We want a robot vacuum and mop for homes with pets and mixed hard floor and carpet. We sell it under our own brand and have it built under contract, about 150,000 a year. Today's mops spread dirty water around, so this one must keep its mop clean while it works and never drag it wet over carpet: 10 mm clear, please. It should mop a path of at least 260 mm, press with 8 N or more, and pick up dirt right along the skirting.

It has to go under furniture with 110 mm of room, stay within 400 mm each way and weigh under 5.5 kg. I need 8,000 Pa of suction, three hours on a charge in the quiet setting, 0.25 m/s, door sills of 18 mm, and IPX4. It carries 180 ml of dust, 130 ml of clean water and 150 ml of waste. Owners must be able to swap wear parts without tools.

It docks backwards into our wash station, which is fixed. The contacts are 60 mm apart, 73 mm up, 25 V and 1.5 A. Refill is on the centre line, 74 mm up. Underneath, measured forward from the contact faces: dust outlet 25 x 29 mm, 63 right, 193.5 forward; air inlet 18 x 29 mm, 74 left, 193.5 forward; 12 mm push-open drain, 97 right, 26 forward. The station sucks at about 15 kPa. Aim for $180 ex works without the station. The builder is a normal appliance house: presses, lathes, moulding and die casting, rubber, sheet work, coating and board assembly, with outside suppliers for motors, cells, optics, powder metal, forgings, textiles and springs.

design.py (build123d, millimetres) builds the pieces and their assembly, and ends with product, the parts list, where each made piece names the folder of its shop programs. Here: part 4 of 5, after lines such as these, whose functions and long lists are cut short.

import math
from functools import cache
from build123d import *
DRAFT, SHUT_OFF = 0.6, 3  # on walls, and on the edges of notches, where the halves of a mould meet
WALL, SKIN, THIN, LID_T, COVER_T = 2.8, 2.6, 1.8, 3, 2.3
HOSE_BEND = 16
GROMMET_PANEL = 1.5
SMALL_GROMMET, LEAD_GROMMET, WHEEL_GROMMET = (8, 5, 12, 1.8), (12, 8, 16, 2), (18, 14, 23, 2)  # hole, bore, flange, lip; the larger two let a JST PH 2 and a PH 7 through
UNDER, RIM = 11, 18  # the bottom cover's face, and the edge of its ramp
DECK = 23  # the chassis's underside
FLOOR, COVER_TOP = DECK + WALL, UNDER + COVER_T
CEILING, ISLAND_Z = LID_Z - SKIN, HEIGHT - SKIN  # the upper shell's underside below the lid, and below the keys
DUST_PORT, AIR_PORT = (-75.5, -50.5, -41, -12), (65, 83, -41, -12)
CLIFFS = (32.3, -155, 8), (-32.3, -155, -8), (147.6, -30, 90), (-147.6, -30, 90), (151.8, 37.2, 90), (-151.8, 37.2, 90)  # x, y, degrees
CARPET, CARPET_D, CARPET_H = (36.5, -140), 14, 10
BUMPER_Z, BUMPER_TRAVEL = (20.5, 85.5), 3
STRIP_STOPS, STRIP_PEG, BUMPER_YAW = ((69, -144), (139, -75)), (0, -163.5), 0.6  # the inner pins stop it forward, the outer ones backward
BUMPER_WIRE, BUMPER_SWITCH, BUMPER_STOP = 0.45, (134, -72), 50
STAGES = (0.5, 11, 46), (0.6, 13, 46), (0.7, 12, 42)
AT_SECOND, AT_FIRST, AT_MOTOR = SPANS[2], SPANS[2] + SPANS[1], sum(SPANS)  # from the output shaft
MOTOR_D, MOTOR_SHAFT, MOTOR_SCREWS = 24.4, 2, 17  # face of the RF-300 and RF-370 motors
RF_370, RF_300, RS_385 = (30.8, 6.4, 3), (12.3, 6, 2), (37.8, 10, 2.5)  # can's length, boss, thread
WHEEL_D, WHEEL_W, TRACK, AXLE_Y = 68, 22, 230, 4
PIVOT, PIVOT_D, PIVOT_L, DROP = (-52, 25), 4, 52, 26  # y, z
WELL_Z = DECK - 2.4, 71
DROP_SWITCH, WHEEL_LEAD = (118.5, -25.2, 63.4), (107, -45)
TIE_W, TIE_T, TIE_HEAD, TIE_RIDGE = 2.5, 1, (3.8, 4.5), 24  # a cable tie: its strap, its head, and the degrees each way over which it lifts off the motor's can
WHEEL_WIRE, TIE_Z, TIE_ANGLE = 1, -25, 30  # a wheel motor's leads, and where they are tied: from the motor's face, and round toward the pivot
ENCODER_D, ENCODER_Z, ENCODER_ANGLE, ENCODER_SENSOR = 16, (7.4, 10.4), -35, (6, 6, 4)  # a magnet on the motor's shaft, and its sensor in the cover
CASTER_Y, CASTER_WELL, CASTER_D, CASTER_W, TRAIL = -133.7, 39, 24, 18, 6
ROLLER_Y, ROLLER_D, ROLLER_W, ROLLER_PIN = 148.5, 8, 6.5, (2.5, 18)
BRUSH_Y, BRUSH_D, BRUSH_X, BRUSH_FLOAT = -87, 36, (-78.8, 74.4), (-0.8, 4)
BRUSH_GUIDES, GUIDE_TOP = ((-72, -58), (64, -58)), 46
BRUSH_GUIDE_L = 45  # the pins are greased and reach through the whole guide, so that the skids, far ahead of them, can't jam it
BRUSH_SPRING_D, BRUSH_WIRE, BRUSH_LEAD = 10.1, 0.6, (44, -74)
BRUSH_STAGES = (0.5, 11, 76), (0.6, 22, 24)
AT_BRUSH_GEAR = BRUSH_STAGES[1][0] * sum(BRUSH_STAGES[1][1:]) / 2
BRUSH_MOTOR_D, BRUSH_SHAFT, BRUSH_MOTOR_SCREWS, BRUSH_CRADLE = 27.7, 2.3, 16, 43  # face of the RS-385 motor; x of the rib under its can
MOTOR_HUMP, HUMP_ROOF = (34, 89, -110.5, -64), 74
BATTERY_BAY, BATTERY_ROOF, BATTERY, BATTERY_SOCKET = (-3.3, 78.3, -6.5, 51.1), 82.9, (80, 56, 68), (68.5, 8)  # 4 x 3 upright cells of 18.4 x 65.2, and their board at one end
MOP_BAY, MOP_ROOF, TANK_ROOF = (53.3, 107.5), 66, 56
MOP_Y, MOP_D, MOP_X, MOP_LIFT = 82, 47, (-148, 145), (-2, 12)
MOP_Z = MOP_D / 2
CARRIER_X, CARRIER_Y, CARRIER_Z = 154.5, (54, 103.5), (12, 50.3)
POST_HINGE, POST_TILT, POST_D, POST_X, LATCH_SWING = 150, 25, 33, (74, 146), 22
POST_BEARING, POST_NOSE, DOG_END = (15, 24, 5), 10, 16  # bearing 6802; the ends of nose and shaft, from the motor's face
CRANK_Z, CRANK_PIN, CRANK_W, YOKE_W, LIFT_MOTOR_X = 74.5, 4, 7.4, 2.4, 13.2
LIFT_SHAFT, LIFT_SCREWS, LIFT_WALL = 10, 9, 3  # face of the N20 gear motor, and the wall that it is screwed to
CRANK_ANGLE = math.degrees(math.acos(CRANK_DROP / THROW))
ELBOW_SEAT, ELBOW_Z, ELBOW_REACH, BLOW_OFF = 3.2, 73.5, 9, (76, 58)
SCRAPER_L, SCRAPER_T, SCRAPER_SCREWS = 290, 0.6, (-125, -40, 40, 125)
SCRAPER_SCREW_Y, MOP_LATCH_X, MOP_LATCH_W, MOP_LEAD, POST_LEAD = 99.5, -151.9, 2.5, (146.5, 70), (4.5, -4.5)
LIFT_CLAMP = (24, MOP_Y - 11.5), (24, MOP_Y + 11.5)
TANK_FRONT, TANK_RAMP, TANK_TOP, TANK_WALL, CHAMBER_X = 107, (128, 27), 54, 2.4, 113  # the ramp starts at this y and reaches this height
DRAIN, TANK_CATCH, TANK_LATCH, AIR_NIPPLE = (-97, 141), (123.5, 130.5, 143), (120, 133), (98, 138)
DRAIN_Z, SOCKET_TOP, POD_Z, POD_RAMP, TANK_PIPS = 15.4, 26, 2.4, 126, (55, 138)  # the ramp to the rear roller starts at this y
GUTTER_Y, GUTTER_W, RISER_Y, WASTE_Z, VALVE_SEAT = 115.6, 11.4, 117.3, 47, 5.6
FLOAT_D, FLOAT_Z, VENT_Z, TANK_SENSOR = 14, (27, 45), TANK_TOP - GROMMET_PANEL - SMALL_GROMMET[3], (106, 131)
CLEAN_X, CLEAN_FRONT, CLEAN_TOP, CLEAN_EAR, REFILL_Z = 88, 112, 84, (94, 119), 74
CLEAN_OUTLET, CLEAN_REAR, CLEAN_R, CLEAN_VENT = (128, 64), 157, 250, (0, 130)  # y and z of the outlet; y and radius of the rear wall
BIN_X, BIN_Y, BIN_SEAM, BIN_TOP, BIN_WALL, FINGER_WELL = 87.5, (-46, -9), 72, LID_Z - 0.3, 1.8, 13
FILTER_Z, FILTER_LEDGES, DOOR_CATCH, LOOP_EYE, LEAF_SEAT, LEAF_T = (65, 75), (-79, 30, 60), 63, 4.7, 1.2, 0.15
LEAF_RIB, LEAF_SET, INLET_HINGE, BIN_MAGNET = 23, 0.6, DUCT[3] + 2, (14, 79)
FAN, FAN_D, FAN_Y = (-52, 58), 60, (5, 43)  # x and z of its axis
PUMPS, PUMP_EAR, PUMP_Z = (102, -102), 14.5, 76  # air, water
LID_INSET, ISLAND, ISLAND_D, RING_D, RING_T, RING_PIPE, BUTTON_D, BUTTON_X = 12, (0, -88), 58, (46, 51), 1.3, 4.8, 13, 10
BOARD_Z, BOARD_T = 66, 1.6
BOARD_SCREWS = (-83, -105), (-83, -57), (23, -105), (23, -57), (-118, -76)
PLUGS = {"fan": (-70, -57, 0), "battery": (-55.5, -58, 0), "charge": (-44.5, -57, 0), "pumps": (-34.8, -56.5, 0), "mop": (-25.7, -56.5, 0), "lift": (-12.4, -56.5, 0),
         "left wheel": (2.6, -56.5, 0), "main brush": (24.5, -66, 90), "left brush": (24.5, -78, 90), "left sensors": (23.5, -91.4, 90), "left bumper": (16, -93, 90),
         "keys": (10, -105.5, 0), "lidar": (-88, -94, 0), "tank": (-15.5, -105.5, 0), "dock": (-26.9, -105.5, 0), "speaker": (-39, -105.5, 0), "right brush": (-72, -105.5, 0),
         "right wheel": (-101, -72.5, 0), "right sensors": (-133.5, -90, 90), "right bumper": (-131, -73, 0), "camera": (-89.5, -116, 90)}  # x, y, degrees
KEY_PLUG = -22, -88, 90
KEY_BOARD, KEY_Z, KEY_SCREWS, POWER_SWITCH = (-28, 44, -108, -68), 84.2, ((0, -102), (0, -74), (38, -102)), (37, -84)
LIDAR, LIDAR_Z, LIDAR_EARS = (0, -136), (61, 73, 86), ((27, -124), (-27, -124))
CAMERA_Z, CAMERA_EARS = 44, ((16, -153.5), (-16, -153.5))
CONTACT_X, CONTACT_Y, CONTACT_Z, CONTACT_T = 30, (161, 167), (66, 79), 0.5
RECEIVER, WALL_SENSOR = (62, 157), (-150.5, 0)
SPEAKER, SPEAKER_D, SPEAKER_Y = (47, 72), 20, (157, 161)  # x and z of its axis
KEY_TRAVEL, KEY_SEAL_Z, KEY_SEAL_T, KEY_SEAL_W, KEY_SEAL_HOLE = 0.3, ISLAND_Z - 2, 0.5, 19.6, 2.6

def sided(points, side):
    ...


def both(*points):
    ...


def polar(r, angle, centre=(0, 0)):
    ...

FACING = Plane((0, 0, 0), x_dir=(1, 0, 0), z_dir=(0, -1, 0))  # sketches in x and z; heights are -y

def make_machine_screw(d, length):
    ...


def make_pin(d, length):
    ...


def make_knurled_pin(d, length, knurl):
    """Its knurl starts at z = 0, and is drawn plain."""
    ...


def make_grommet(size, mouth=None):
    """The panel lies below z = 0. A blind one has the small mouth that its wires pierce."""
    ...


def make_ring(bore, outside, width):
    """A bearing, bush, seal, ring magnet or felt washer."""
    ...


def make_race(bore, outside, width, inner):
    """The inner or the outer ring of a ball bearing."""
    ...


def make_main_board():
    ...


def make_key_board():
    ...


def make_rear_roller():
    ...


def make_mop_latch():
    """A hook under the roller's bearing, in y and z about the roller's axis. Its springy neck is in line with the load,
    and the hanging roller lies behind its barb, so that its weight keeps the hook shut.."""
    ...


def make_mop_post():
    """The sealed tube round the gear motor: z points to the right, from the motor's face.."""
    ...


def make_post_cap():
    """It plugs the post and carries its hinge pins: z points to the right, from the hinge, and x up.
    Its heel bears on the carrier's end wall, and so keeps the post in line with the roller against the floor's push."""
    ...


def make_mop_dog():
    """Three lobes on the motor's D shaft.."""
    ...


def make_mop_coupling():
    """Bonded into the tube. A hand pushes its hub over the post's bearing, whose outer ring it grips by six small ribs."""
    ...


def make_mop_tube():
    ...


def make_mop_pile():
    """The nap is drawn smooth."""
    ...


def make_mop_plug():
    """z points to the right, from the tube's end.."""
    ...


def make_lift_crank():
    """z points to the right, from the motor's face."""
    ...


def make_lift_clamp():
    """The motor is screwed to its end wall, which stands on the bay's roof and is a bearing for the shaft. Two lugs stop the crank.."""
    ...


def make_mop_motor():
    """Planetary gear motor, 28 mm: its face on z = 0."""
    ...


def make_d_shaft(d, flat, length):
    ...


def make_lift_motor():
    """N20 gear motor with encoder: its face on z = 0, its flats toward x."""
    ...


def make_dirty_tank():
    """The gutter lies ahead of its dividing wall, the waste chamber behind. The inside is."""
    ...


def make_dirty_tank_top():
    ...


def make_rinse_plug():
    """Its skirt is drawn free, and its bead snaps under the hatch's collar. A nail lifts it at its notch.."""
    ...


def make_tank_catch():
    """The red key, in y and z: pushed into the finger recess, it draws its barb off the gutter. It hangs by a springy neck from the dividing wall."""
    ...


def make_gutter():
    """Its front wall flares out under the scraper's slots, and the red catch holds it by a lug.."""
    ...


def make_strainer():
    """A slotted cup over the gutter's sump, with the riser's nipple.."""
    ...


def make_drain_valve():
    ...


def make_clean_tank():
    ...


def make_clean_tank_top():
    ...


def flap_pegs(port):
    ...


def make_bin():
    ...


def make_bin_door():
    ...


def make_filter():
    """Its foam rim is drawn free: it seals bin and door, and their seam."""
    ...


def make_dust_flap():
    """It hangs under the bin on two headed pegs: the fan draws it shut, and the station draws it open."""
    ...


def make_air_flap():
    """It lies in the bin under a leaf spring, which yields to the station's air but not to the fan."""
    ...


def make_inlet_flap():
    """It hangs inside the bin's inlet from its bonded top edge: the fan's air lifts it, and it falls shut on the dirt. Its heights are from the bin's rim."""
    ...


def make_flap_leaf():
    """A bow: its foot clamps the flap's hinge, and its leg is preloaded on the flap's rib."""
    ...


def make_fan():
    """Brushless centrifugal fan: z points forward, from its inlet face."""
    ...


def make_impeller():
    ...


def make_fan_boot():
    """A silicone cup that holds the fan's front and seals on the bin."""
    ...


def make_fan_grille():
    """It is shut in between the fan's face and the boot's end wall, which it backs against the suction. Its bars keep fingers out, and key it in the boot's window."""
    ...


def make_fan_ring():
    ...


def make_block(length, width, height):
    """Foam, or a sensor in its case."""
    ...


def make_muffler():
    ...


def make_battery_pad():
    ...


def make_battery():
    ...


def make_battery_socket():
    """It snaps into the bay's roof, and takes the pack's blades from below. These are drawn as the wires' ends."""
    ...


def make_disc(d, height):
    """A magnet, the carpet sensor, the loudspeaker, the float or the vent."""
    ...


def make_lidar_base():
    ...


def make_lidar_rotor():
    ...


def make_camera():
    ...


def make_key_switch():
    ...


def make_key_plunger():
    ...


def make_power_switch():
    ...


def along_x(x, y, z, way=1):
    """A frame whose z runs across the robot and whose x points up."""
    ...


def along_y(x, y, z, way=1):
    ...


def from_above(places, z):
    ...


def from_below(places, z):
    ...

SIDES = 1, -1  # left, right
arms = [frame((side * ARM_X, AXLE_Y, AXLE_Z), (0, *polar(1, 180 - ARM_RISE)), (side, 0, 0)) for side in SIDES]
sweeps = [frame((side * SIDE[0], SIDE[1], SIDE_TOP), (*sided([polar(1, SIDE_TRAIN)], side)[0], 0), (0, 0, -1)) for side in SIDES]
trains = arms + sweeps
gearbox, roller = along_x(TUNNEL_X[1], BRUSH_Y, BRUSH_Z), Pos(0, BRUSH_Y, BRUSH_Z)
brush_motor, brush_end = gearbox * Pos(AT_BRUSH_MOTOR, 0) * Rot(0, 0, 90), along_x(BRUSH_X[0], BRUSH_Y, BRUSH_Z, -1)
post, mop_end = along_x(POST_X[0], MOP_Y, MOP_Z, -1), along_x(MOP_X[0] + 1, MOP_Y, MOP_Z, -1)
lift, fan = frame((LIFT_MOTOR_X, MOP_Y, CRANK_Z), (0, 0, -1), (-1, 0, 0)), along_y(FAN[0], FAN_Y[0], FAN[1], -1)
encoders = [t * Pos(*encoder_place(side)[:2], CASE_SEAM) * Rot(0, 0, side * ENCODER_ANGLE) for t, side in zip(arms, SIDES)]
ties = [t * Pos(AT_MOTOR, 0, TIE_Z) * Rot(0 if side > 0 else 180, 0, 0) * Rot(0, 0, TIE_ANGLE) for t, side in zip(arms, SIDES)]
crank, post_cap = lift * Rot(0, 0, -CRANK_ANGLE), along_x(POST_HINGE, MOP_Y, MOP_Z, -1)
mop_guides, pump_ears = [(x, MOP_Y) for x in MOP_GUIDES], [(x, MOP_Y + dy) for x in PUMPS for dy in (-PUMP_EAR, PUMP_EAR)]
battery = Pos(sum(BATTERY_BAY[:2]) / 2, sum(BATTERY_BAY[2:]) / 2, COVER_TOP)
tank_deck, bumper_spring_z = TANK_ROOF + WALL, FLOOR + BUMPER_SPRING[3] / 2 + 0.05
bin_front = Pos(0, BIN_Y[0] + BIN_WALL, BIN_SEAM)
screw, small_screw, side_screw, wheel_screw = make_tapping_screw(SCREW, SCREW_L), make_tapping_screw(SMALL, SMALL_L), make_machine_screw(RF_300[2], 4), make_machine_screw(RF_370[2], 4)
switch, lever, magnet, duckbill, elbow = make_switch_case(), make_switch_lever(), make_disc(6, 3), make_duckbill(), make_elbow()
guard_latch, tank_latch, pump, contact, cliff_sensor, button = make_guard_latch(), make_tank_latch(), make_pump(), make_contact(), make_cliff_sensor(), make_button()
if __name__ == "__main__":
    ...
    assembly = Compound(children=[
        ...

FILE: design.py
        *[Pos(x, SCRAPER_SCREW_Y, CARRIER_Z[1] + SCRAPER_T) * small_screw for x in SCRAPER_SCREWS],  # Scraper screw
        Pos(MOP_LATCH_X, MOP_Y, MOP_Z) * Plane.YZ.location * make_mop_latch(),  # Mop latch-1
        post * make_mop_post(),  # Mop post-1
        post_cap * make_post_cap(),  # Post cap-1
        post_cap * Pos(*POST_LEAD, POST_HINGE - POST_X[1] - 2 + GROMMET_PANEL) * make_grommet(SMALL_GROMMET, 2.4),  # Post grommet-1
        *[along_y(POST_HINGE, y, MOP_Z, way) * make_knurled_pin(3, 12, 6) for y, way in ((CARRIER_Y[0] + 12.2, -1), (CARRIER_Y[1] - 12.2, 1))],  # Hinge pin
        post * make_mop_motor(),  # Mop motor-1
        post * make_d_shaft(6, 5.5, DOG_END),  # Mop motor shaft-1
        *[post * Pos(*polar(11, angle), 2.2) * make_machine_screw(3, 6) for angle in range(45, 360, 90)],  # Mop motor screw
        post * Pos(0, 0, 2) * make_ring(6, 12, 4),  # Lip seal-1
        post * Pos(0, 0, POST_NOSE - POST_BEARING[2]) * make_race(*POST_BEARING, False),  # Post bearing-1
        post * Pos(0, 0, POST_NOSE - POST_BEARING[2]) * make_race(*POST_BEARING, True),  # Post bearing ring-1
        post * make_mop_dog(),  # Mop dog-1
        post * make_mop_coupling(),  # Mop coupling-1
        along_x(MOP_X[0] + 1, MOP_Y, MOP_Z) * make_mop_tube(),  # Mop tube-1
        along_x(MOP_X[0], MOP_Y, MOP_Z) * make_mop_pile(),  # Mop pile-1
        mop_end * make_mop_plug(),  # Mop plug-1
        mop_end * Pos(0, 0, 3.4) * make_ring(4, 9, 4),  # Mop bearing-1
        lift * make_lift_motor(),  # Lift motor-1
        crank * make_d_shaft(3, 2.5, LIFT_SHAFT),  # Lift motor shaft-1
        crank * make_lift_crank(),  # Lift crank-1
        Pos() * make_lift_clamp(),  # Lift clamp-1
        *[lift * Pos(0, way * LIFT_SCREWS / 2, 1.6) * make_machine_screw(1.6, 3) for way in (1, -1)],  # Lift motor screw
        *[place * screw for place in from_above(LIFT_CLAMP, CRANK_Z + 5)],  # Clamp screw

        Pos() * make_dirty_tank(),  # Dirty tank-1
        Pos() * make_dirty_tank_top(),  # Dirty tank top-1
        *[Pos(*place) * Plane.YZ.location * tank_latch for place in both(TANK_LATCH)],  # Tank latch
        Pos() * make_rinse_plug(),  # Rinse plug-1
        Pos(*AIR_NIPPLE, FLOAT_Z[0]) * make_disc(FLOAT_D, FLOAT_Z[1] - FLOAT_Z[0]),  # Float-1
        Plane.YZ.location * make_tank_catch(),  # Tank catch-1
        Pos() * make_gutter(),  # Gutter-1
        Pos(0, GUTTER_Y, UNDER + TANK_WALL + 1.5) * make_strainer(),  # Strainer-1
        along_y(0, TANK_RAMP[0] - 1.1, WASTE_Z) * duckbill,  # Waste valve-1
        Pos(*DRAIN, DRAIN_Z) * make_drain_valve(),  # Drain valve-1
        Pos(*AIR_NIPPLE, TANK_TOP) * make_grommet(SMALL_GROMMET),  # Vent seal-1
        along_x(-ROLLER_PIN[1] / 2, ROLLER_Y, ROLLER_D / 2) * make_pin(*ROLLER_PIN),  # Roller pin-1
        along_x(0, ROLLER_Y, ROLLER_D / 2) * make_rear_roller(),  # Rear roller-1
        Pos() * make_clean_tank(),  # Clean tank-1
        Pos() * make_clean_tank_top(),  # Clean tank top-1
        Pos(*CLEAN_VENT, CLEAN_TOP + THIN) * make_disc(8, 0.8),  # Tank vent-1
        *[place * screw for place in from_above(both(CLEAN_EAR), CLEAN_TOP + THIN)],  # Tank screw
        along_y(0, CLEAN_REAR + 8, REFILL_Z, -1) * duckbill,  # Refill valve-1
        Pos(PUMPS[0], MOP_Y, PUMP_Z) * pump,  # Air pump-1
        Pos(PUMPS[1], MOP_Y, PUMP_Z) * Rot(0, 0, 180) * pump,  # Water pump-1
        *[place * screw for place in from_above(pump_ears, PUMP_Z + 2)],  # Pump screw
        Pos(*BLOW_OFF, ELBOW_Z) * elbow,  # Blow-off elbow-1

        Pos() * make_bin(),  # Dust bin-1
        Pos() * make_bin_door(),  # Bin door-1
        bin_front * Rot(-DRAFT, 0, 0) * along_y(BIN_MAGNET[0], 0, BIN_MAGNET[1] - BIN_SEAM) * magnet,  # Bin magnet-1
        bin_front * Rot(0.5, 0, 0) * Pos(0, 0.5) * FACING.location * make_inlet_flap(),  # Inlet flap-1
        Pos(0, 0, FILTER_Z[0]) * make_filter(),  # Filter-1
        Pos(0, 0, FLOOR) * make_dust_flap(),  # Dust flap-1
        Pos(0, 0, FLOOR + BIN_WALL) * make_air_flap(),  # Air flap-1
        Pos(0, 0, FLOOR + BIN_WALL + LEAF_SEAT) * make_flap_leaf(),  # Flap leaf-1
        *[place * small_screw for place in from_above(flap_pegs(AIR_PORT), FLOOR + BIN_WALL + LEAF_SEAT + LEAF_T)],  # Leaf screw
        fan * make_fan(),  # Fan-1
        fan * make_impeller(),  # Fan impeller-1
        fan * make_fan_boot(),  # Fan boot-1
        fan * make_fan_grille(),  # Fan grille-1
        fan * Pos(0, 0, FAN_Y[0] - FAN_Y[1]) * make_fan_ring(),  # Fan ring-1
        Pos(-118, 23, CEILING - 4) * make_muffler(),  # Muffler-1

        battery * make_battery(),  # Battery-1
        battery * Pos(-10, 0, BATTERY[2]) * make_battery_pad(),  # Battery pad-1
        Pos(*BATTERY_SOCKET, BATTERY_ROOF) * make_battery_socket(),  # Battery socket-1
        *[place * make_grommet(WHEEL_GROMMET, 5) for place in from_above(both(WHEEL_LEAD), WELL_Z[1] + GROMMET_PANEL)],  # Wheel grommet
        *[Pos(*place, z + GROMMET_PANEL) * make_grommet(LEAD_GROMMET) for place, z in ((BRUSH_LEAD, HUMP_ROOF), (MOP_LEAD, MOP_ROOF))],  # Grommet
        Pos(0, 0, BOARD_Z) * make_main_board(),  # Main board-1
        *[place * screw for place in from_above(BOARD_SCREWS, BOARD_Z + BOARD_T)],  # Board screw
        Pos(0, 0, KEY_Z) * make_key_board(),  # Key board-1
        *[place * small_screw for place in from_below(KEY_SCREWS, KEY_Z)],  # Key board screw
        *[place * make_key_switch() for place in from_above(both((BUTTON_X, ISLAND[1])), KEY_Z + BOARD_T)],  # Key switch
        *[place * make_key_plunger() for place in from_above(both((BUTTON_X, ISLAND[1])), KEY_Z + BOARD_T)],  # Key plunger
        Pos(*POWER_SWITCH, KEY_Z + BOARD_T) * make_power_switch(),  # Power switch-1
        Pos(*LIDAR, LIDAR_Z[0]) * make_lidar_base(),  # Lidar-1
        Pos(*LIDAR, LIDAR_Z[0]) * make_lidar_rotor(),  # Lidar rotor-1
        Pos(0, 0, CAMERA_Z) * make_camera(),  # Camera-1
        *[place * screw for place in from_above(LIDAR_EARS, LIDAR_Z[0] + 2) + from_above(CAMERA_EARS, CAMERA_Z + 2)],  # Sensor screw
        *[Pos(x, y) * Rot(0, 0, angle) * cliff_sensor for x, y, angle in CLIFFS],  # Cliff sensor
        Pos(*CARPET, DECK) * make_disc(CARPET_D, CARPET_H),  # Carpet sensor-1
        Pos(*WALL_SENSOR, FLOOR) * make_block(5.9, 11.9, 13),  # Wall sensor-1
        *[place * make_block(7.9, 5.9, 11) for place in from_above(both(RECEIVER), tank_deck)],  # Dock receiver
        Pos(*TANK_SENSOR, tank_deck) * make_block(5.9, 3.9, 5),  # Tank sensor-1
        along_y(SPEAKER[0], SPEAKER_Y[0], SPEAKER[1]) * make_disc(SPEAKER_D, SPEAKER_Y[1] - SPEAKER_Y[0]),  # Loudspeaker-1
        *[place * contact for place in from_above(both((CONTACT_X, CONTACT_Y[0])), CONTACT_Z[0])],  # Charging contact
        *[place * screw for place in from_above(both((CONTACT_X, CONTACT_Y[0])), CONTACT_Z[0] + CONTACT_T)],  # Contact screw
    ])

    # Pieces

    def made(folder, material, finish, **more):
        return {"folder": folder, "material": material, "finish": finish, **more}

    def unit(name, material, finish, grams, **more):
        return {"bought": name, "material": material, "finish": finish, "grams": grams, **more}

    def tapped(d, pitch, depth, places):
        return [{"male": False, "d": d, "pitch": pitch, "from": [*place, 0], "to": [*place, -depth]} for place in places]

    def n(name, *numbers):
        """Copies of a piece: those numbered, or the first so many."""
        return [f"{name}-{k}" for k in (numbers if numbers[1:] else range(1, numbers[0] + 1))]

    BLACK, DARK, GREY, WHITE, RED, ORANGE, SMOKED = (f"{colour} plastic" for colour in ("#19191b", "#414145", "#70767c", "#e6e4dc", "#e0413a", "#f07820", "#2b2b2e"))
    ABS, PC_ABS, POM, NYLON, FILLED = "ABS", "PC-ABS", "acetal (POM)", "PA6", "PA6-GF30"
    WHEEL_MOTOR, SIDE_MOTOR = "DC motor RF-370, 24 V 3 W, 5600 rpm, knurled shaft", "DC motor RF-300, 24 V 1 W, 8500 rpm, knurled shaft"
    BRUSH_MOTOR, MOP_MOTOR = "DC motor RS-385, 24 V 12 W, 12500 rpm, shaft knurled and cut to 9 mm", "planetary gear motor 28 mm, 24 V 8 W, 51:1, 215 rpm"
    LIFT_MOTOR, FAN_UNIT = "N20 gear motor 24 V 1 W, 298:1, with encoder", "brushless suction motor 60 mm with impeller and driver, 24 V 35 W, 8000 Pa"
    LIDAR_UNIT, SWITCH = "time-of-flight lidar 45 mm with brushless scanning motor, 5 V 1.5 W", "subminiature microswitch 13 x 6 with long lever, 30 V 0.1 A"
    TACTILE = "tactile switch 6 x 6 x 4.4 with snap dome, 12 V 50 mA"
    face_screws = lambda apart: [(0, apart / 2), (0, -apart / 2)]

    pieces = {
        "Chassis": made("chassis", PC_ABS, BLACK), "Bottom cover": made("bottom_cover", ABS, DARK), "Upper shell": made("upper_shell", PC_ABS, BLACK), "Lid": made("lid", PC_ABS, BLACK),
        "Light ring": made("light_ring", "PC", "clear"), "Button": made("button", ABS, BLACK), "Key seal": made("key_seal", "rubber", "black rubber"),
        "Bumper": made("bumper", PC_ABS, BLACK), "Bumper strip": made("bumper_strip", PC_ABS, SMOKED), "Lidar pane": made("lidar_pane", "PC", SMOKED), "Camera pane": made("camera_pane", "PC", SMOKED),
        "Bumper spring": made("bumper_spring", "stainless steel 304", "stainless steel"),
        "Pinion": made("pinion", NYLON, WHITE), "Brush pinion": made("brush_pinion", NYLON, WHITE), "First gear": made("first_gear", POM, WHITE), "Second gear": made("second_gear", NYLON, WHITE),
        "Output gear": made("output_gear", POM, WHITE),
        **{f"{hand} {name}": made(f"{hand.lower()}_{name.replace(' ', '_')}", material, BLACK) for hand in ("Left", "Right")
           for name, material in (("wheel housing", FILLED), ("wheel arm", FILLED), ("arm cover", FILLED), ("gear plate", POM), ("gear case", ABS))},
        "Wheel spring": made("wheel_spring", "stainless steel 304", "stainless steel"), "Wheel axle": made("wheel_axle", "stainless steel 303", "stainless steel"),
        "Wheel hub": made("wheel_hub", FILLED, BLACK), "Tyre": made("tyre", "TPE", "black rubber"),
        "Caster fork": made("caster_fork", POM, BLACK), "Caster stem": made("caster_stem", "cold-heading steel C10C", "zinc steel"), "Caster wheel": made("caster_wheel", NYLON, SMOKED),
        "Side spindle": made("side_spindle", "stainless steel 303", "stainless steel"), "Side brush": made("side_brush", "TPU", BLACK),
        "Left brush cap": made("brush_cap", POM, "#85858d plastic"), "Right brush cap": made("brush_cap", POM, "#f0574c plastic"),
        "Brush housing": made("brush_housing", FILLED, BLACK), "Duct seal": made("duct_seal", "foam", "black foam"), "Brush gear plate": made("brush_gear_plate", FILLED, BLACK),
        "Brush gear cover": made("brush_gear_cover", POM, BLACK), "Brush gear": made("brush_gear", POM, WHITE), "Brush drive": made("brush_drive", NYLON, WHITE),
        "Brush dog": made("brush_dog", POM, WHITE), "Brush spring": made("brush_spring", "stainless steel 304", "stainless steel"),
        "Brush core": made("brush_core", ABS, DARK), "Brush vanes": made("brush_vanes", "TPE", "#55585c plastic"), "Brush end cap": made("brush_end_cap", POM, "#c8202a plastic"),
        "Brush guard": made("brush_guard", ABS, GREY), "Brush blade": made("brush_blade", "TPE", "#37383b plastic"), "Guard latch": made("guard_latch", POM, GREY),
        "Mop carrier": made("mop_carrier", FILLED, BLACK), "Mop spring": made("mop_spring", "stainless steel 304", "stainless steel"), "Water bar": made("water_bar", FILLED, BLACK),
        "Scraper": made("scraper", "stainless steel 304", "stainless steel"), "Trough plug": made("trough_plug", "rubber", "black rubber"),
        "Mop latch": made("mop_latch", NYLON, ORANGE), "Mop post": made("mop_post", FILLED, BLACK),
        "Post cap": made("post_cap", FILLED, BLACK), "Mop dog": made("mop_dog", "sintered stainless steel", "stainless steel"), "Mop coupling": made("mop_coupling", ABS, DARK), "Mop tube": made("mop_tube", ABS, DARK),
        "Mop plug": made("mop_plug", ABS, DARK), "Lift crank": made("lift_crank", "sintered steel", "steel"), "Lift clamp": made("lift_clamp", POM, BLACK),
        "Dirty tank": made("dirty_tank", "PC", SMOKED), "Dirty tank top": made("dirty_tank_top", "PC", SMOKED), "Tank latch": made("tank_latch", POM, ORANGE),
        "Tank catch": made("tank_catch", "PC", "#8f2f35 plastic"), "Gutter": made("gutter", ABS, DARK), "Strainer": made("strainer", ABS, DARK), "Rear roller": made("rear_roller", POM, SMOKED),
        "Rinse plug": made("rinse_plug", "silicone", "#f07820 rubber"), "Clean tank": made("clean_tank", "PP", WHITE), "Clean tank top": made("clean_tank_top", "PP", WHITE),
        "Dust bin": made("dust_bin", "PC", "clear"), "Bin door": made("bin_door", "PC", "clear"), "Dust flap": made("dust_flap", "silicone", "black rubber"), "Air flap": made("air_flap", "silicone", "black rubber"),
        "Flap leaf": made("flap_leaf", "stainless spring steel 301", "stainless steel"), "Fan boot": made("fan_boot", "silicone", "black rubber"), "Fan ring": made("fan_ring", "silicone", "black rubber"),
        "Inlet flap": made("inlet_flap", "rubber", "black rubber"), "Fan grille": made("fan_grille", ABS, BLACK), "Muffler": made("muffler", "foam", "black foam"), "Battery pad": made("battery_pad", "foam", "black foam"),
        "Main board": made("main_board", "FR4", "green"), "Key board": made("key_board", "FR4", "green"), "Charging contact": made("charging_contact", "brass C260", "nickel"),

        **{name: {"bought": "TAPPING 2.9x9.5", "finish": "blackened steel"} for name in
           ("Cover screw", "Shell screw", "Housing screw", "Gearbox screw", "Clamp screw", "Tank screw", "Pump screw", "Board screw", "Sensor screw", "Contact screw")},
        **{name: {"bought": "TAPPING 2.2x6.5", "finish": "blackened steel"} for name in ("Strip screw", "Arm screw", "Brush cover screw", "Key board screw", "Dog screw")},
        **{name: {"bought": "TAPPING 2.2x6.5", "finish": "stainless steel"} for name in ("Scraper screw", "Leaf screw")},
        # The motors' screws are bought with a locking patch, which these names lack
        **{name: {"bought": size} for name, size in (
            ("Wheel motor screw", "ISO7045 M3x4"), ("Side motor screw", "ISO7045 M2x4"), ("Brush motor screw", "ISO7045 M2.5x4"), ("Lift motor screw", "ISO7045 M1.6x3"),
            ("Gear pin", "ISO2338 2x14"), ("Brush gear pin", "ISO2338 2x12"), ("Pivot pin", "ISO2338 4x52"), ("Caster pin", "ISO2338 3x26"), ("Wheel clip", "DIN6799 4"),
            ("Roller pin", "ISO2338 2.5x18"), ("Shell magnet", "MAGNET 6x3"), ("Lid magnet", "MAGNET 6x3"), ("Bin magnet", "MAGNET 6x3"))},
        **{name + ring: unit(f"sealed ball bearing {size}", "bearing steel 100Cr6", "steel", round(share * grams, 1)) for ring, share in (("", 0.7), (" ring", 0.3))
           for name, size, grams in (("Wheel bearing", "686-2RS, 6 x 13 x 5", 2.7), ("Drive bearing", "686-2RS, 6 x 13 x 5", 2.7), ("End bearing", "685-2RS, 5 x 11 x 5", 1.8))},
        **{name: unit(f"stainless dowel pin {size}, knurled at one end", "stainless steel 303", "stainless steel", grams)
           for name, size, grams in (("Brush guide pin", f"4 x {BRUSH_GUIDE_L}", 4.5), ("Mop guide pin", "5 x 30", 4.6), ("Hinge pin", "3 x 12", 0.7))},
        "Mop motor screw": unit("stainless pan head sealing screw M3 x 6, with O-ring and locking patch", "stainless steel 304", "stainless steel", 0.7,
                                threads=[{"male": True, "d": 3, "pitch": 0.5, "from": [0, 0, 0], "to": [0, 0, -6]}]),
        "Mop bearing": unit("sealed stainless ball bearing S684-2RS, 4 x 9 x 4", "stainless steel 420", "stainless steel", 1),  # both rings as one piece
        **{"Post bearing" + ring: unit("sealed stainless ball bearing S6802-2RS, 15 x 24 x 5", "stainless steel 420", "stainless steel", grams) for ring, grams in (("", 5), (" ring", 2))},
        "Vent seal": unit("rubber grommet for an 8 mm hole, 8 x 5, 1.5 mm panel", "rubber", "black rubber", 0.5, flexible=True),
        "Grommet": unit("rubber grommet for a 12 mm hole, 12 x 8, 1.5 mm panel", "rubber", "black rubber", 0.9, flexible=True),
        "Wheel grommet": unit("rubber grommet, blind and slit, for an 18 mm hole, 18 x 14, 1.5 mm panel", "rubber", "black rubber", 1.8, flexible=True),
        "Cable tie": unit("nylon cable tie 2.5 x 140, 80 N, heat-stabilised to 105 C", NYLON, BLACK, 0.3, flexible=True),
        **{name: unit("barbed elbow for 3 mm hose, with plain stem", "PP", WHITE, 0.2) for name in ("Feed elbow", "Blow-off elbow")},
        "Float": unit("foamed PP level float 14 x 18 with magnet", "PP", WHITE, 1.5), "Tank sensor": unit("linear Hall sensor module, 3.3 V", NYLON, BLACK, 0.3),
        "Encoder magnet": unit("plastic-bonded ferrite encoder magnet 16 x 2 x 3, 8 poles", NYLON, DARK, 2), "Encoder sensor": unit("Hall encoder sensor module, 3.3 V", NYLON, BLACK, 0.3),
        "Post grommet": unit("rubber grommet, blind, for an 8 mm hole, 8 x 5, 1.5 mm panel", "rubber", "black rubber", 0.5, flexible=True),
        "Tank vent": unit("water-repellent vent membrane 8 mm on a PP ring, for welding", "PP", WHITE, 0.05),
        "Battery socket": unit("snap-in battery socket, 3 blades, 30 V 7 A", NYLON, BLACK, 1.5),
        "Axle bush": unit("sintered bronze bush 3 x 6 x 4", "sintered bronze", "bronze", 0.6), "Spindle bush": unit("sintered bronze bush 6 x 10 x 5", "sintered bronze", "bronze", 2),
        "Felt washer": unit("felt washer 6 x 13 x 2", "felt", "grey felt", 0.1), "Lip seal": unit("rotary shaft seal 6 x 12 x 4, NBR", "rubber NBR", "black rubber", 0.6),
        "Bristle tuft": unit("nylon bristle tuft, 0.15 mm filaments, 32.5 long", NYLON, BLACK, 0.25, flexible=True),
        "Mop pile": unit("knitted microfibre pile sleeve 40 x 47 x 293", "fabric", "#b4b7bb fabric", 45),
        "Filter": unit("pleated filter cartridge E11 with foam rim, 173 x 35 x 10", "foam", "white felt", 22),
        "Waste valve": unit("silicone duckbill valve 6 mm", "silicone", "#f07820 rubber", 0.2), "Refill valve": unit("silicone duckbill valve 6 mm", "silicone", "#f07820 rubber", 0.2),
        "Drain valve": unit("push-to-open drain valve 8 mm in an EPDM jacket", "rubber EPDM", "#3a342a rubber", 1),
        "Wheel motor": unit(WHEEL_MOTOR, "steel", "blackened steel", 51, threads=tapped(RF_370[2], 0.5, 3.2, face_screws(MOTOR_SCREWS))), "Wheel motor shaft": unit(WHEEL_MOTOR, "steel", "steel", 0.4),
        "Side motor": unit(SIDE_MOTOR, "steel", "zinc steel", 22, threads=tapped(RF_300[2], 0.4, 3.2, face_screws(MOTOR_SCREWS))), "Side motor shaft": unit(SIDE_MOTOR, "steel", "steel", 0.4),
        "Brush motor": unit(BRUSH_MOTOR, "steel", "zinc steel", 80, threads=tapped(RS_385[2], 0.45, 3.2, face_screws(BRUSH_MOTOR_SCREWS))), "Brush motor shaft": unit(BRUSH_MOTOR, "steel", "steel", 0.4),
        "Mop motor": unit(MOP_MOTOR, "steel", "zinc steel", 180, threads=tapped(3, 0.5, 5, [polar(11, a) for a in range(45, 360, 90)])), "Mop motor shaft": unit(MOP_MOTOR, "steel", "steel", 4.7),
        "Lift motor": unit(LIFT_MOTOR, "steel", "zinc steel", 12, threads=tapped(1.6, 0.35, 2, face_screws(LIFT_SCREWS))), "Lift motor shaft": unit(LIFT_MOTOR, "steel", "steel", 0.7),
        "Fan": unit(FAN_UNIT, "PBT-GF30", BLACK, 165), "Fan impeller": unit(FAN_UNIT, "PBT-GF30", BLACK, 7),
        "Lidar": unit(LIDAR_UNIT, ABS, BLACK, 45), "Lidar rotor": unit(LIDAR_UNIT, ABS, BLACK, 25),
        "Air pump": unit("diaphragm air pump 24 V 1.5 W", ABS, WHITE, 28), "Water pump": unit("diaphragm water pump 24 V 1.5 W", ABS, WHITE, 28),
        "Bumper switch": unit(SWITCH, NYLON, BLACK, 0.6), "Bumper switch lever": unit(SWITCH, "stainless spring steel 301", "stainless steel", 0.1, flexible=True),
        "Drop switch": unit(SWITCH, NYLON, BLACK, 0.6), "Drop switch lever": unit(SWITCH, "stainless spring steel 301", "stainless steel", 0.1, flexible=True),
        "Key switch": unit(TACTILE, NYLON, BLACK, 0.2), "Key plunger": unit(TACTILE, NYLON, BLACK, 0.03), "Power switch": unit("slide switch SPDT 10 x 2.5, 30 V 0.3 A", NYLON, BLACK, 0.5),
        "Battery": unit("lithium-ion battery pack 6S2P 18650, 21.6 V 4600 mAh, with protection board, fuse and thermistor", "PVC", "#2a62b0 plastic", 650),
        "Camera": unit("three-lens obstacle camera module, MIPI CSI, 5 V 1 W", ABS, BLACK, 12), "Cliff sensor": unit("infrared cliff sensor module 22 x 7, 3.3 V", "PC", "#232326 plastic", 2),
        "Carpet sensor": unit("ultrasonic carpet sensor 14 mm, 3.3 V", "aluminium", "#9a9c9c plastic", 3), "Wall sensor": unit("infrared wall sensor module, 3.3 V", "PC", SMOKED, 1.5),
        "Dock receiver": unit("infrared receiver module 38 kHz, 3.3 V", "PC", SMOKED, 1), "Loudspeaker": unit("loudspeaker 20 mm, 8 ohm 1 W", "steel", BLACK, 3),
    }

    # Mechanism

    X, Y, Z, BACK_X, FORWARD, DOWN = [1, 0, 0], [0, 1, 0], [0, 0, 1], [-1, 0, 0], [0, -1, 0], [0, 0, -1]
    HANDS, TRAINS = ("Left", "Right"), ("left wheel", "right wheel", "left brush", "right brush")
    bodies, joins, joints, couples = {"frame": ["Chassis-1"]}, [], [], []

    def spot(place, x=0, y=0, z=0):
        return [round(v, 3) for v in (place * Pos(x, y, z)).position]

    def join(kind, base, *copies):
        joins.extend([copy, base, kind] for copy in copies)

    def joint(name, on, copies, at, axis, kind="hinge", **more):
        bodies[name] = copies
        joints.append({"name": name, "type": kind, "on": on, "moves": name, "at": list(at), "axis": axis, **more})

    def mesh(follows, drive, wheel_teeth, pinion_teeth, *between):
        couples.append({"follows": follows, "drive": drive, "ratio": -wheel_teeth / pinion_teeth, "between": list(between)})

    def gear_train(k, on, axis, shaft, *more):
        name, t = TRAINS[k - 1], trains[k - 1]
        driver = name, f"Output gear-{k}"
        stages = (("second gear", AT_SECOND, [f"Second gear-{k}"]), ("first gear", AT_FIRST, [f"First gear-{k}"]), ("rotor", AT_MOTOR, [f"Pinion-{k}", shaft, *more]))
        for (stage, x, copies), (_, small, large) in zip(stages, STAGES[::-1]):
            joint(f"{name} {stage}", on, copies, spot(t, x, 0, 5), axis)
            mesh(f"{name} {stage}", driver[0], large, small, copies[0], driver[1])
            driver = f"{name} {stage}", copies[0]
        join("press", shaft, f"Pinion-{k}", *more)

    for k, (hand, side) in enumerate(zip(HANDS, SIDES), 1):
        arm, low = f"{hand} wheel arm-1", hand.lower()
        joint(f"{low} arm", "frame", [arm, f"{hand} arm cover-1", f"Wheel motor-{k}", f"Wheel bearing-{k}", f"Axle bush-{k}", f"Encoder sensor-{k}", f"Cable tie-{k}", *n("Gear pin", 2 * k - 1, 2 * k),
                                      *n("Wheel motor screw", 2 * k - 1, 2 * k), *n("Arm screw", 3 * k - 2, 3 * k - 1, 3 * k)], (side * TRACK / 2, *PIVOT), BACK_X, range=[0, DROP], lifted=True)
        joint(f"{low} wheel", f"{low} arm", [f"{name}-{k}" for name in ("Wheel axle", "Output gear", "Wheel hub", "Tyre", "Wheel clip", "Wheel bearing ring")], spot(arms[k - 1]), X)
        gear_train(k, f"{low} arm", X, f"Wheel motor shaft-{k}", f"Encoder magnet-{k}")
        join("press", arm, *n("Gear pin", 2 * k - 1, 2 * k), f"Wheel bearing-{k}")
        join("press", f"{hand} arm cover-1", f"Axle bush-{k}")
        join("press", f"Wheel axle-{k}", f"Output gear-{k}", f"Wheel hub-{k}", f"Wheel bearing ring-{k}")
        join("snap", f"Wheel axle-{k}", f"Wheel clip-{k}")
        join("glue", f"{hand} arm cover-1", f"Encoder sensor-{k}")
        join("tie", f"Wheel motor-{k}", f"Cable tie-{k}")
        join("overmould", f"Wheel hub-{k}", f"Tyre-{k}")
        join("press", f"{hand} wheel housing-1", f"Pivot pin-{k}")
        join("glue", f"{hand} wheel housing-1", f"Drop switch-{k}")
        join("snap", f"{hand} wheel housing-1", f"Wheel grommet-{k}")
        tufts = n("Bristle tuft", 3 * k - 2, 3 * k - 1, 3 * k)
        joint(f"{low} brush", "frame", [f"Side spindle-{k}", f"Output gear-{k + 2}", f"Side brush-{k}", f"{hand} brush cap-1", *tufts], spot(sweeps[k - 1], z=14), Z)
        gear_train(k + 2, "frame", Z, f"Side motor shaft-{k}")
        join("press", f"{hand} gear plate-1", *n("Gear pin", 2 * k + 3, 2 * k + 4))
        join("press", f"{hand} gear case-1", f"Spindle bush-{k}")
        join("glue", f"{hand} gear case-1", f"Felt washer-{k}")
        join("press", f"Side spindle-{k}", f"Output gear-{k + 2}")
        join("snap", f"Side spindle-{k}", f"Side brush-{k}")
        join("press", f"Side brush-{k}", f"{hand} brush cap-1")
        joins += [[f"Side brush-{k}", copy, "overmould"] for copy in tufts]

    # Met head-on the bumper slides back on its peg and closes both switches; met at a corner or a flank it also swings, and closes the switch of that side
    joint("bumper", "frame", ["Bumper-1", "Bumper strip-1", "Lidar pane-1", "Camera pane-1", *n("Strip screw", 6)], (*STRIP_PEG, DECK + 1), Y, "turn-slide", about=Z,
          range={"slide": [0, BUMPER_TRAVEL], "turn": [-BUMPER_YAW, BUMPER_YAW]}, after={"bumper.slide": BUMPER_TRAVEL / 2})
    join("glue", "Bumper-1", "Lidar pane-1", "Camera pane-1")
    joint("caster", "frame", ["Caster fork-1", "Caster stem-1", "Caster pin-1"], (0, CASTER_Y, 39), Z)
    joint("caster wheel", "caster", ["Caster wheel-1"], (0, CASTER_Y + TRAIL, CASTER_D / 2), X)
    join("press", "Caster fork-1", "Caster stem-1")
    join("snap", "Caster fork-1", "Caster pin-1")
    joint("rear roller", "frame", ["Rear roller-1"], (0, ROLLER_Y, ROLLER_D / 2), X)

    joint("brush float", "frame", ["Brush housing-1", "Duct seal-1", "Brush gear plate-1", "Brush gear cover-1", "Brush motor-1", "Brush gear pin-1", "Drive bearing-1", "End bearing-1", "Brush guard-1",
                                   "Brush blade-1", *n("Brush cover screw", 2), *n("Brush motor screw", 2), *n("Guard latch", 2)], (*BRUSH_GUIDES[0], 32), Z, "slide", range=list(BRUSH_FLOAT))
    joint("main brush", "brush float", ["Brush drive-1", "Brush dog-1", "Dog screw-1", "Drive bearing ring-1", "Brush core-1", "Brush vanes-1", "Brush end cap-1", "End bearing ring-1"], spot(roller), X)
    joint("brush gear", "brush float", ["Brush gear-1"], spot(gearbox, AT_BRUSH_GEAR, 0, 5), X)
    joint("brush rotor", "brush float", ["Brush pinion-1", "Brush motor shaft-1"], spot(brush_motor), X)
    mesh("brush gear", "main brush", BRUSH_STAGES[1][2], BRUSH_STAGES[1][1], "Brush gear-1", "Brush drive-1")
    mesh("brush rotor", "brush gear", BRUSH_STAGES[0][2], BRUSH_STAGES[0][1], "Brush pinion-1", "Brush gear-1")
    join("weld", "Brush housing-1", "Brush gear plate-1")
    join("glue", "Brush housing-1", "Duct seal-1")
    join("snap", "Brush housing-1", "Brush guard-1", *n("Guard latch", 2))  # the front tabs hook in, and the latches slide 1.5 to let go; listed as fixed
    join("press", "Brush gear plate-1", "Brush gear pin-1", "Drive bearing-1")
    join("press", "Brush motor shaft-1", "Brush pinion-1")
    join("press", "Brush drive-1", "Drive bearing ring-1")
    join("overmould", "Brush core-1", "Brush vanes-1")
    join("press", "Brush end cap-1", "Brush core-1", "End bearing ring-1")
    join("glue", "Brush guard-1", "Brush blade-1")
    join("press", "Brush guard-1", *n("Guard latch", 2))  # by the eyes of their springs

    crank_range = [round(end - CRANK_ANGLE, 1) for end in (0, 180)]  # at the low end the pin is clear, and the springs press the roller to the floor
    joint("mop lift", "frame", ["Mop carrier-1", "Water bar-1", "Feed elbow-1", "Scraper-1", "Mop latch-1", *n("Trough plug", 2), *n("Scraper screw", 4)], (*mop_guides[0], 65), Z, "slide", range=list(MOP_LIFT))
    joint("mop post", "mop lift", ["Mop post-1", "Post cap-1", "Mop motor-1", "Lip seal-1", "Post bearing ring-1", "Post grommet-1", *n("Hinge pin", 2), *n("Mop motor screw", 4)], (POST_HINGE, MOP_Y, MOP_Z), FORWARD,
          range=[0, POST_TILT], lifted=True, after={"mop latch": LATCH_SWING}, holds_by=["Mop latch-1", "Mop bearing-1"])
    joint("mop", "mop post", ["Mop motor shaft-1", "Mop dog-1", "Post bearing-1", "Mop coupling-1", "Mop tube-1", "Mop pile-1", "Mop plug-1", "Mop bearing-1"], spot(post), X)
    joint("lift crank", "frame", ["Lift crank-1", "Lift motor shaft-1"], spot(lift), X, range=crank_range)
    join("weld", "Mop carrier-1", "Water bar-1", "Mop latch-1")
    join("snap", "Post cap-1", "Post grommet-1")
    join("weld", "Mop post-1", "Post cap-1")
    join("press", "Post cap-1", *n("Hinge pin", 2))
    join("press", "Mop post-1", "Lip seal-1", "Post bearing ring-1")
    join("press", "Post bearing-1", "Mop coupling-1")
    join("press", "Water bar-1", "Feed elbow-1")
    join("glue", "Scraper-1", *n("Trough plug", 2))
    join("glue", "Mop motor shaft-1", "Mop dog-1")
    join("glue", "Mop tube-1", "Mop coupling-1", "Mop pile-1", "Mop plug-1")
    join("glue", "Mop plug-1", "Mop bearing-1")
    join("glue", "Lift motor shaft-1", "Lift crank-1")

    # The rising water shuts the air pump's vent with the float, whose magnet tells the sensor above it that the tank is in, and when it is full
    joint("float", "frame", ["Float-1"], (*AIR_NIPPLE, FLOAT_Z[0]), Z, "slide", range=[0, round(VENT_Z - FLOAT_Z[1], 1)], holds_by="load")
    joint("fan", "frame", ["Fan impeller-1"], spot(fan, z=-25), Y)
    joint("lidar", "frame", ["Lidar rotor-1"], (*LIDAR, LIDAR_Z[1]), Z)
    for k, place in enumerate(both((BUTTON_X, ISLAND[1])), 1):
        joint(f"key {k}", "frame", [f"Button-{k}", f"Key plunger-{k}"], (*place, ISLAND_Z), DOWN, "slide", range=[0, KEY_TRAVEL], holds_by=[f"Key switch-{k}", f"Key plunger-{k}"])
        join("rests", f"Key plunger-{k}", f"Button-{k}")  # the switch's dome holds it up against the shell
    join("press", "Chassis-1", *n("Cliff sensor", 6), *n("Brush guide pin", 2), *n("Mop guide pin", 2), "Blow-off elbow-1")
    join("glue", "Chassis-1", "Loudspeaker-1", "Carpet sensor-1", "Wall sensor-1", "Tank sensor-1", *n("Dock receiver", 2), *n("Bumper switch", 2))
    join("snap", "Chassis-1", "Battery socket-1", *n("Grommet", 2))
    join("press", "Fan-1", "Fan boot-1", "Fan ring-1")
    join("glue", "Battery-1", "Battery pad-1")
    join("glue", "Upper shell-1", "Muffler-1", "Light ring-1", "Key seal-1")
    join("glue", "Upper shell-1", *n("Shell magnet", 4))
    join("glue", "Lid-1", *n("Lid magnet", 4))
    joins += [[f"Lid magnet-{k}", f"Shell magnet-{k}", "magnet"] for k in range(1, 5)]  # lid, bin, dirty tank, guard and both rollers come off by hand; listed as fixed
    join("solder", "Key board-1", *n("Key switch", 2), "Power switch-1")
    join("press", "Dust bin-1", "Filter-1")
    join("snap", "Dust bin-1", "Bin door-1", "Dust flap-1")
    join("glue", "Dust bin-1", "Inlet flap-1")
    join("glue", "Bin door-1", "Bin magnet-1")
    join("weld", "Clean tank top-1", "Clean tank-1", "Tank vent-1")
    join("press", "Clean tank-1", "Refill valve-1")
    join("weld", "Dirty tank-1", "Dirty tank top-1")
    join("press", "Dirty tank-1", "Waste valve-1")
    join("glue", "Dirty tank-1", "Tank catch-1")
    join("snap", "Dirty tank-1", "Roller pin-1", "Drain valve-1")
    join("snap", "Dirty tank top-1", "Vent seal-1", "Rinse plug-1")
    join("rests", "Dirty tank-1", "Gutter-1")  # under the red key's barb
    join("rests", "Gutter-1", "Strainer-1")
    join("snap", "Chassis-1", *n("Tank latch", 2))  # these two buttons free the tank

    def drive(name, fixed, moving, rated, peak, speed):
        return {"joint": name, "by": [fixed, moving], "rated": rated, "peak": peak, "speed": speed}

    drives = [*[drive(f"{hand.lower()} wheel", f"Wheel motor-{k}", f"Wheel motor shaft-{k}", 0.22, 0.8, 510) for k, hand in enumerate(HANDS, 1)],
              *[drive(f"{hand.lower()} brush", f"Side motor-{k}", f"Side motor shaft-{k}", 0.03, 0.1, 750) for k, hand in enumerate(HANDS, 1)],
              drive("main brush", "Brush motor-1", "Brush motor shaft-1", 0.06, 0.17, 7200), drive("mop", "Mop motor-1", "Mop motor shaft-1", 0.3, 1, 1020),
              drive("lift crank", "Lift motor-1", "Lift motor shaft-1", 0.15, 0.4, 180), drive("fan", "Fan-1", "Fan impeller-1", 0.006, 0.012, 270000),
              drive("lidar", "Lidar-1", "Lidar rotor-1", 0.002, 0.005, 2160)]

    # Wiring
    # Rails: BAT, 21.6 V 3 A from the pack through the fuse and the power switch's MOSFET; CHARGE, 25 V 1.5 A from the two contacts through a diode and a MOSFET,
    # with a trickle resistor beside it that wakes a flat pack; 5 V 1.5 A from the step-down converter, which BAT or the contacts feed, for keys and loudspeaker,
    # and through a load switch for the navigation module, lidar and camera; 3.3 V 0.3 A from the regulator for the controller, encoders and sensors.
    # Bridges on BAT, each limited by its shunt: to 1 A for the wheels (plugs "left wheel", "right wheel", with encoder and drop switch), to 1.5 A for "main brush" and "mop",
    # and to 0.15 A for the side brushes ("left brush", "right brush") and "lift" (with encoder). The controller reads every shunt, stops a motor that stalls,
    # and homes the lift against its stops. Main brush and mop also have a resettable fuse in their leads, which trips without it.
    # Low-side MOSFETs: both pumps ("pumps"). The fan has its own driver: BAT, speed and tacho at "fan"; it runs only while the board's Hall sensor finds the bin's magnet.
    # Controller inputs: three cliff sensors and the carpet or wall sensor at each of "left sensors" and "right sensors"; "left bumper" and "right bumper"; the receivers at "dock";
    # the float's sensor at "tank"; the station's voltage and current. The navigation module has the serial line at "lidar" and the flat cable at "camera".
    # "keys" carries both buttons, the light ring and the power switch, which cuts BAT and with it all drives.
    # "dock" has a seventh, spare way, so that its 3.3 V lead and the 5 V lead of "keys" can't be swapped.
    # Every wire has a contact of its own, and every plug passes its grommet or hole; the mop motor's wires are soldered on after they have pierced the post's seal.
    # Each part has its two poles drawn; the signal cores that run beside them are left out

    def lead(d, *points, finish="black rubber"):
        """Through (x, y, z) on the frame, or (x, y, z, body)."""
        ways = [(Vector(points[min(k + 1, len(points) - 1)][:3]) - Vector(points[max(k - 1, 0)][:3])).normalized() for k in range(len(points))]
        return {"d": d, "finish": finish, "through": [[p[3] if p[3:] else "frame", [round(v, 2) for v in p[:3]], [round(v, 3) for v in way]] for p, way in zip(points, ways)]}

    ROWS = {"battery": (3, 3.96), "charge": (2, 2.5), "fan": (4, 2.5),  # pins and pitch: JST VH and XH
            **{name: (pins, 2) for name, pins in (("pumps", 4), ("mop", 2), ("lift", 5), ("left wheel", 7), ("right wheel", 7), ("main brush", 2), ("left brush", 2), ("right brush", 2))},  # JST PH
            **{name: (pins, 1.25) for name, pins in (("left sensors", 12), ("right sensors", 12), ("left bumper", 2), ("right bumper", 2), ("keys", 6), ("lidar", 4), ("dock", 7), ("tank", 3),
                                                       ("speaker", 2))}}  # JST GH
    RED_WIRE, BLACK_WIRE, HOSE = "red rubber", "black rubber", "white rubber"

    def plug(name, pin):
        """Down into one pin of a plug on the main board."""
        (x, y, angle), (pins, pitch) = PLUGS[name], ROWS[name]
        return [(*polar(pitch * (pin - (pins + 1) / 2), angle, (x, y)), z) for z in (BOARD_Z + 10, BOARD_Z + BOARD_T)]

    def pair(d, poles, points, name, *pins, first=()):
        """A red and a black wire from a part's two poles, first through any pairs of points, then side by side along one way, to two pins of a plug."""
        across, ways, starts = Vector(*polar(1, PLUGS[name][2]), 0), ([], []), list(zip(poles, *first))
        for body, place, way in lead(d, starts[0][-1], *points, plug(name, pins[0])[0])["through"][-2:0:-1]:
            across = (across - Vector(way) * across.dot(Vector(way))).normalized()
            for wire, side in zip(ways, (-1, 1)):
                wire.insert(0, (*(Vector(place) + across * side * (d + 0.05) / 2), body))
        return [lead(d, *start, *wire, *plug(name, pin), finish=finish) for start, wire, pin, finish in zip(starts, ways, pins, (RED_WIRE, BLACK_WIRE))]

    def poles(x, y, z, dx=0, dy=0, body="frame"):
        return [(x + side * dx, y + side * dy, z, body) for side in SIDES]

    def tags(motor, d, length, body="frame"):
        """The two terminals of a can motor."""
        return [(*spot(motor, side * d / 3, 0, -length - 0.6), body) for side in SIDES]

    def trunk(lane, name):
        """The loom over the left wheel housing and across behind the brush bay, as far as the named plug."""
        x, y, z = 95 + 3.5 * (lane % 4), -52 - 3.2 * (lane % 4), 80 + 3.2 * (lane // 4)
        return (x, -12, z), (x - 1, y + 14, z), (x - 14, y + 1, z), (PLUGS[name][0] + 14, y, z)

    def right_run(lane):
        x = -91 - 2.6 * lane
        return (x, 62, 71.5), (x, 50, 70.2), (x, 36, 69), (x, 10, 69), (x - 1, -14, 78), (x - 1, -44, 80)

    def cliff(k):
        return poles(*CLIFFS[k][:2], 31, *polar(3, CLIFFS[k][2]))

    def under_tie(tie, side, body):
        """A wheel motor's two leads: round the rim of its can, under the tie that keeps any pull off its tags, and up into their service loop."""
        on_can = (MOTOR_D + WHEEL_WIRE) / 2
        run = (10.2, 22, -6.8), (12.2, 14, -6.1), (13.1, 7, -4.3), (on_can, 2.4, -TIE_W / 2), (on_can, 2.4, TIE_W / 2)  # radius, degrees each way, and outward from the tie
        rise = (106.5, -59, 42.5), (108, -59.5, 45.5), (107, -59.5, 49.5)
        return [[(*spot(tie, *polar(r, -way * angle), side * z), body) for way in SIDES] for r, angle, z in run] + [poles(*place, dy=-0.6, body=body) for place in sided(rise, side)]

    def from_wheel(side, lane):
        """Up through a wheel housing's grommet, and on to its plug."""
        x, y = side * WHEEL_LEAD[0], WHEEL_LEAD[1] + 1.15 * (lane - 1)
        onward = [(96, -58 + lane, 82 + 1.2 * lane), (60, -64 + 2.2 * lane, 81), (18, -63 + 2.2 * lane, 81)] if side > 0 else [(-105 + 2 * lane, -54, 83 + lane), (-105 + 3 * lane, -66, 82 + lane)]
        return (x, y, 69.5), (x, y, 75.5), *onward

    def hose(*stations):
        """Silicone, 5 x 3, through (place, heading) on the frame, or (place, heading, body)."""
        return {"d": 5, "finish": HOSE, "through": [[s[2] if s[2:] else "frame", [round(v, 2) for v in s[0]], [round(v, 3) for v in Vector(s[1]).normalized()]] for s in stations]}

    def from_pump(side, way):
        """Off a pump's barb, round the shell's screw post: toward the rear by a quarter turn, or toward the front by a half turn."""
        x, y = PUMPS[0] + 22, MOP_Y + 5 * way
        bend = [((*polar(HOSE_BEND, way * (angle - 90), (x, y + way * HOSE_BEND)), PUMP_Z), (*polar(1, way * angle), 0)) for angle in range(0, 91 if way > 0 else 181, 30)]
        return [sided(station, side) for station in [((x - 3, y, PUMP_Z), X), *bend]]

    looms = [
        pair(1.8, poles(*BATTERY_SOCKET, COVER_TOP + BATTERY[2], dy=1), [(*BATTERY_SOCKET, 83), (*BATTERY_SOCKET, 86.2), (68.5, 6.3, 88.7), (68.5, 1, 88.8), (75, -4, 88), (86, -4, 86), *trunk(4, "battery")], "battery", 1, 3),
        pair(1, poles(*RECEIVER, tank_deck + 11, 2), [(62, 155, 83), (65, 143, 88.5), (82, 104, 88), (100, 70, 87), (102, 45, 84), *trunk(6, "main brush"), (-10, -85, 80), (-22, -100, 80)], "dock", 4, 6),
        pair(1, poles(*TANK_SENSOR, tank_deck + 5, 1.5), [(104, 130, 70), (101, 124, 80), (101, 110, 86), (103.5, 88, 87), (105, 60, 86), (106, 30, 82), *trunk(3, "main brush"),
                                                         (5, -80, 81), (-12, -99, 80)], "tank", 1, 3),
        pair(1, poles(*both(RECEIVER)[1], tank_deck + 11, 2), [(-62, 155, 83), (-65, 143, 88.5), (-82, 104, 88), (-92, 78, 85), *right_run(1), (-80, -70, 81), (-38, -100, 80)], "dock", 1, 3),
        pair(1.2, poles(PUMPS[0] - 24, MOP_Y, PUMP_Z, dy=4), [(74.5, 76, 82), (80, 66, 86), (92, 56, 84), (96, 35, 80), *trunk(0, "pumps")], "pumps", 3, 4),
        pair(1.2, poles(PUMPS[1] + 24, MOP_Y, PUMP_Z, dy=4), [(-75.5, 81, 82), (-82, 79, 86), (-93, 72, 83), *right_run(2), (-82, -56, 80), (-46, -57, 80)], "pumps", 1, 2),
        pair(1.4, poles(-78, 23, 43, dy=2), [(-87, 19, 48), (-93, 5, 62), (-93, -14, 75), (-92.5, -44, 76.5), (-82, -55, 80)], "fan", 1, 2),
        pair(1.2, poles(POST_X[0] + 65, MOP_Y - 4, MOP_Z + 4, dy=5, body="mop post"),
             [(143, 77.5, 28, "mop post"), (148, 77.5, 28, "mop post"), (151, 76, 32, "mop post"), (150, 72, 40, "mop post"), *[(*MOP_LEAD, z, "mop lift") for z in (49, 58, 70)],
              (MOP_LEAD[0] + 1, MOP_LEAD[1] - 7, 76, "mop lift"), (140, 44, 82), (120, 30, 81), (103, 12, 80), *trunk(2, "mop")], "mop", 1, 2),
        pair(1.2, poles(LIFT_MOTOR_X + 26.2, MOP_Y, CRANK_Z + 3.5, dy=6.2), [(46, 80, 81), (52, 65, 79), (84, 58, 80), (98, 35, 80), *trunk(1, "lift")], "lift", 1, 2),
        pair(0.9, poles(SPEAKER[0], SPEAKER_Y[0], SPEAKER[1] + 7, 4),
             [(49, 154.5, 87), (60, 141, 88.4), (78, 103, 88), (96, 69, 87.5), (99, 42, 86.5), (102, 5, 85), *trunk(7, "main brush"), (0, -64, 80.5), (-15, -82, 79), (-35, -99, 79)], "speaker", 1, 2),
        *[loom for side, arm, tie, encoder, low in zip(SIDES, arms, ties, encoders, ("left", "right")) for loom in (
            # The motor's service loop hangs free between tie and grommet, ahead of the can and inboard of the drop switch's finger
            pair(WHEEL_WIRE, tags(arm * Pos(AT_MOTOR, 0), MOTOR_D, RF_370[0], f"{low} arm"), sided([(98.5, -53.5, 61.5), (98, -51.5, 64.5), (100, -49.5, 67)], side) + [*from_wheel(side, 1)],
                 f"{low} wheel", 1, 2, first=under_tie(tie, side, f"{low} arm")),
            pair(0.9, [(*spot(encoder, ENCODER_SENSOR[0] / 2, 1.5 * way, 2), f"{low} arm") for way in SIDES],
                 sided([(132, -59.5, 56.5, f"{low} arm"), (124, -59.5, 55.5, f"{low} arm"), (113, -58.5, 58, f"{low} arm"), (104, -57.5, 64), (103, -51.5, 67.8)], side) + [*from_wheel(side, 0)], f"{low} wheel", 3, 5),
            pair(0.9, poles(side * DROP_SWITCH[0], DROP_SWITCH[1] + 4.5, DROP_SWITCH[2] - 2.9, 5), sided([(116, -18.5, 65), (108, -22, 67.5), (101.5, -32, 66), (101.5, -40, 66.5)], side) + [*from_wheel(side, 2)],
                 f"{low} wheel", 6, 7))],
        pair(1.2, tags(brush_motor, BRUSH_MOTOR_D, RS_385[0], "brush float"), [(36.5, -80, 60, "brush float"), (40, -73, 65, "brush float"), (*BRUSH_LEAD, 71.5), (*BRUSH_LEAD, 78), (38, -70, 82.5), (30, -67, 81)],
             "main brush", 1, 2),
        pair(1, tags(sweeps[0] * Pos(AT_MOTOR, 0), MOTOR_D, RF_300[0]), [(85, -134, 66), (78, -116, 80), (60, -88, 80), (34, -78, 80)], "left brush", 1, 2),
        pair(1, tags(sweeps[1] * Pos(AT_MOTOR, 0), MOTOR_D, RF_300[0]), [(-84, -135, 66), (-77, -118, 79)], "right brush", 1, 2),
        *[pair(1, start, way, "left sensors", 3 * k + 1, 3 * k + 3) for k, (start, way) in enumerate((
            (cliff(0), [(36, -152, 40), (44, -140, 62), (46, -116, 80), (42, -98, 80), (32, -92, 80)]),
            (poles(*CARPET, DECK + CARPET_H, 3), [(38, -138, 44), (41, -130, 66), (42, -114, 80), (38, -99, 80), (30, -94, 79)]),
            (cliff(2), [(148, -31, 50), (146, -36, 74), (132, -50, 80), (96, -80, 80), (40, -90, 80)]),
            (cliff(4), [(151, 35, 50), (147, 26, 74), (134, 0, 80), (124, -44, 80), (94, -76, 80), (40, -87, 80)])))],
        *[pair(1, start, way, "right sensors", 3 * k + 1, 3 * k + 3) for k, (start, way) in enumerate((
            (cliff(1), [(-36, -152, 40), (-44, -140, 62), (-50, -112, 79), (-100, -101, 80), (-124, -93, 80)]),
            (cliff(3), [(-148, -31, 50), (-146, -38, 74), (-138, -60, 81), (-134, -78, 81)]),
            (cliff(5), [(-151, 33, 42), (-150, 10, 48), (-149, -12, 62), (-142, -32, 79), (-134, -60, 81), (-131, -78, 81)]),
            (poles(*WALL_SENSOR, FLOOR + 13, dy=3), [(-150, -3, 46), (-148, -20, 66), (-140, -38, 80), (-136, -60, 83), (-136, -78, 82)])))],
        pair(0.9, poles(BUMPER_SWITCH[0], BUMPER_SWITCH[1] + 4.2, FLOOR + 3.1, 5), [(133, -68, 40), (127, -72, 70), (110, -80, 80), (40, -84, 82), (22, -90, 82)], "left bumper", 1, 2),

        pair(0.9, poles(-BUMPER_SWITCH[0], BUMPER_SWITCH[1] + 4.2, FLOOR + 3.1, 5), [(-133, -67.3, 40), (-131, -66.4, 66), (-131, -67, 77), (-131, -70, 80)], "right bumper", 1, 2),
        pair(1, poles(0, LIDAR[1] + 22.4, 70, 2), [(-2, -111.5, 75), (-12, -111.5, 79), (-50, -109, 82), (-80, -98, 82)], "lidar", 1, 4),
        pair(1, poles(*KEY_PLUG[:2], KEY_Z, dy=3.1), [(-21, -88, 77), (-5, -82, 76), (9, -96, 79)], "keys", 1, 6),
    ]
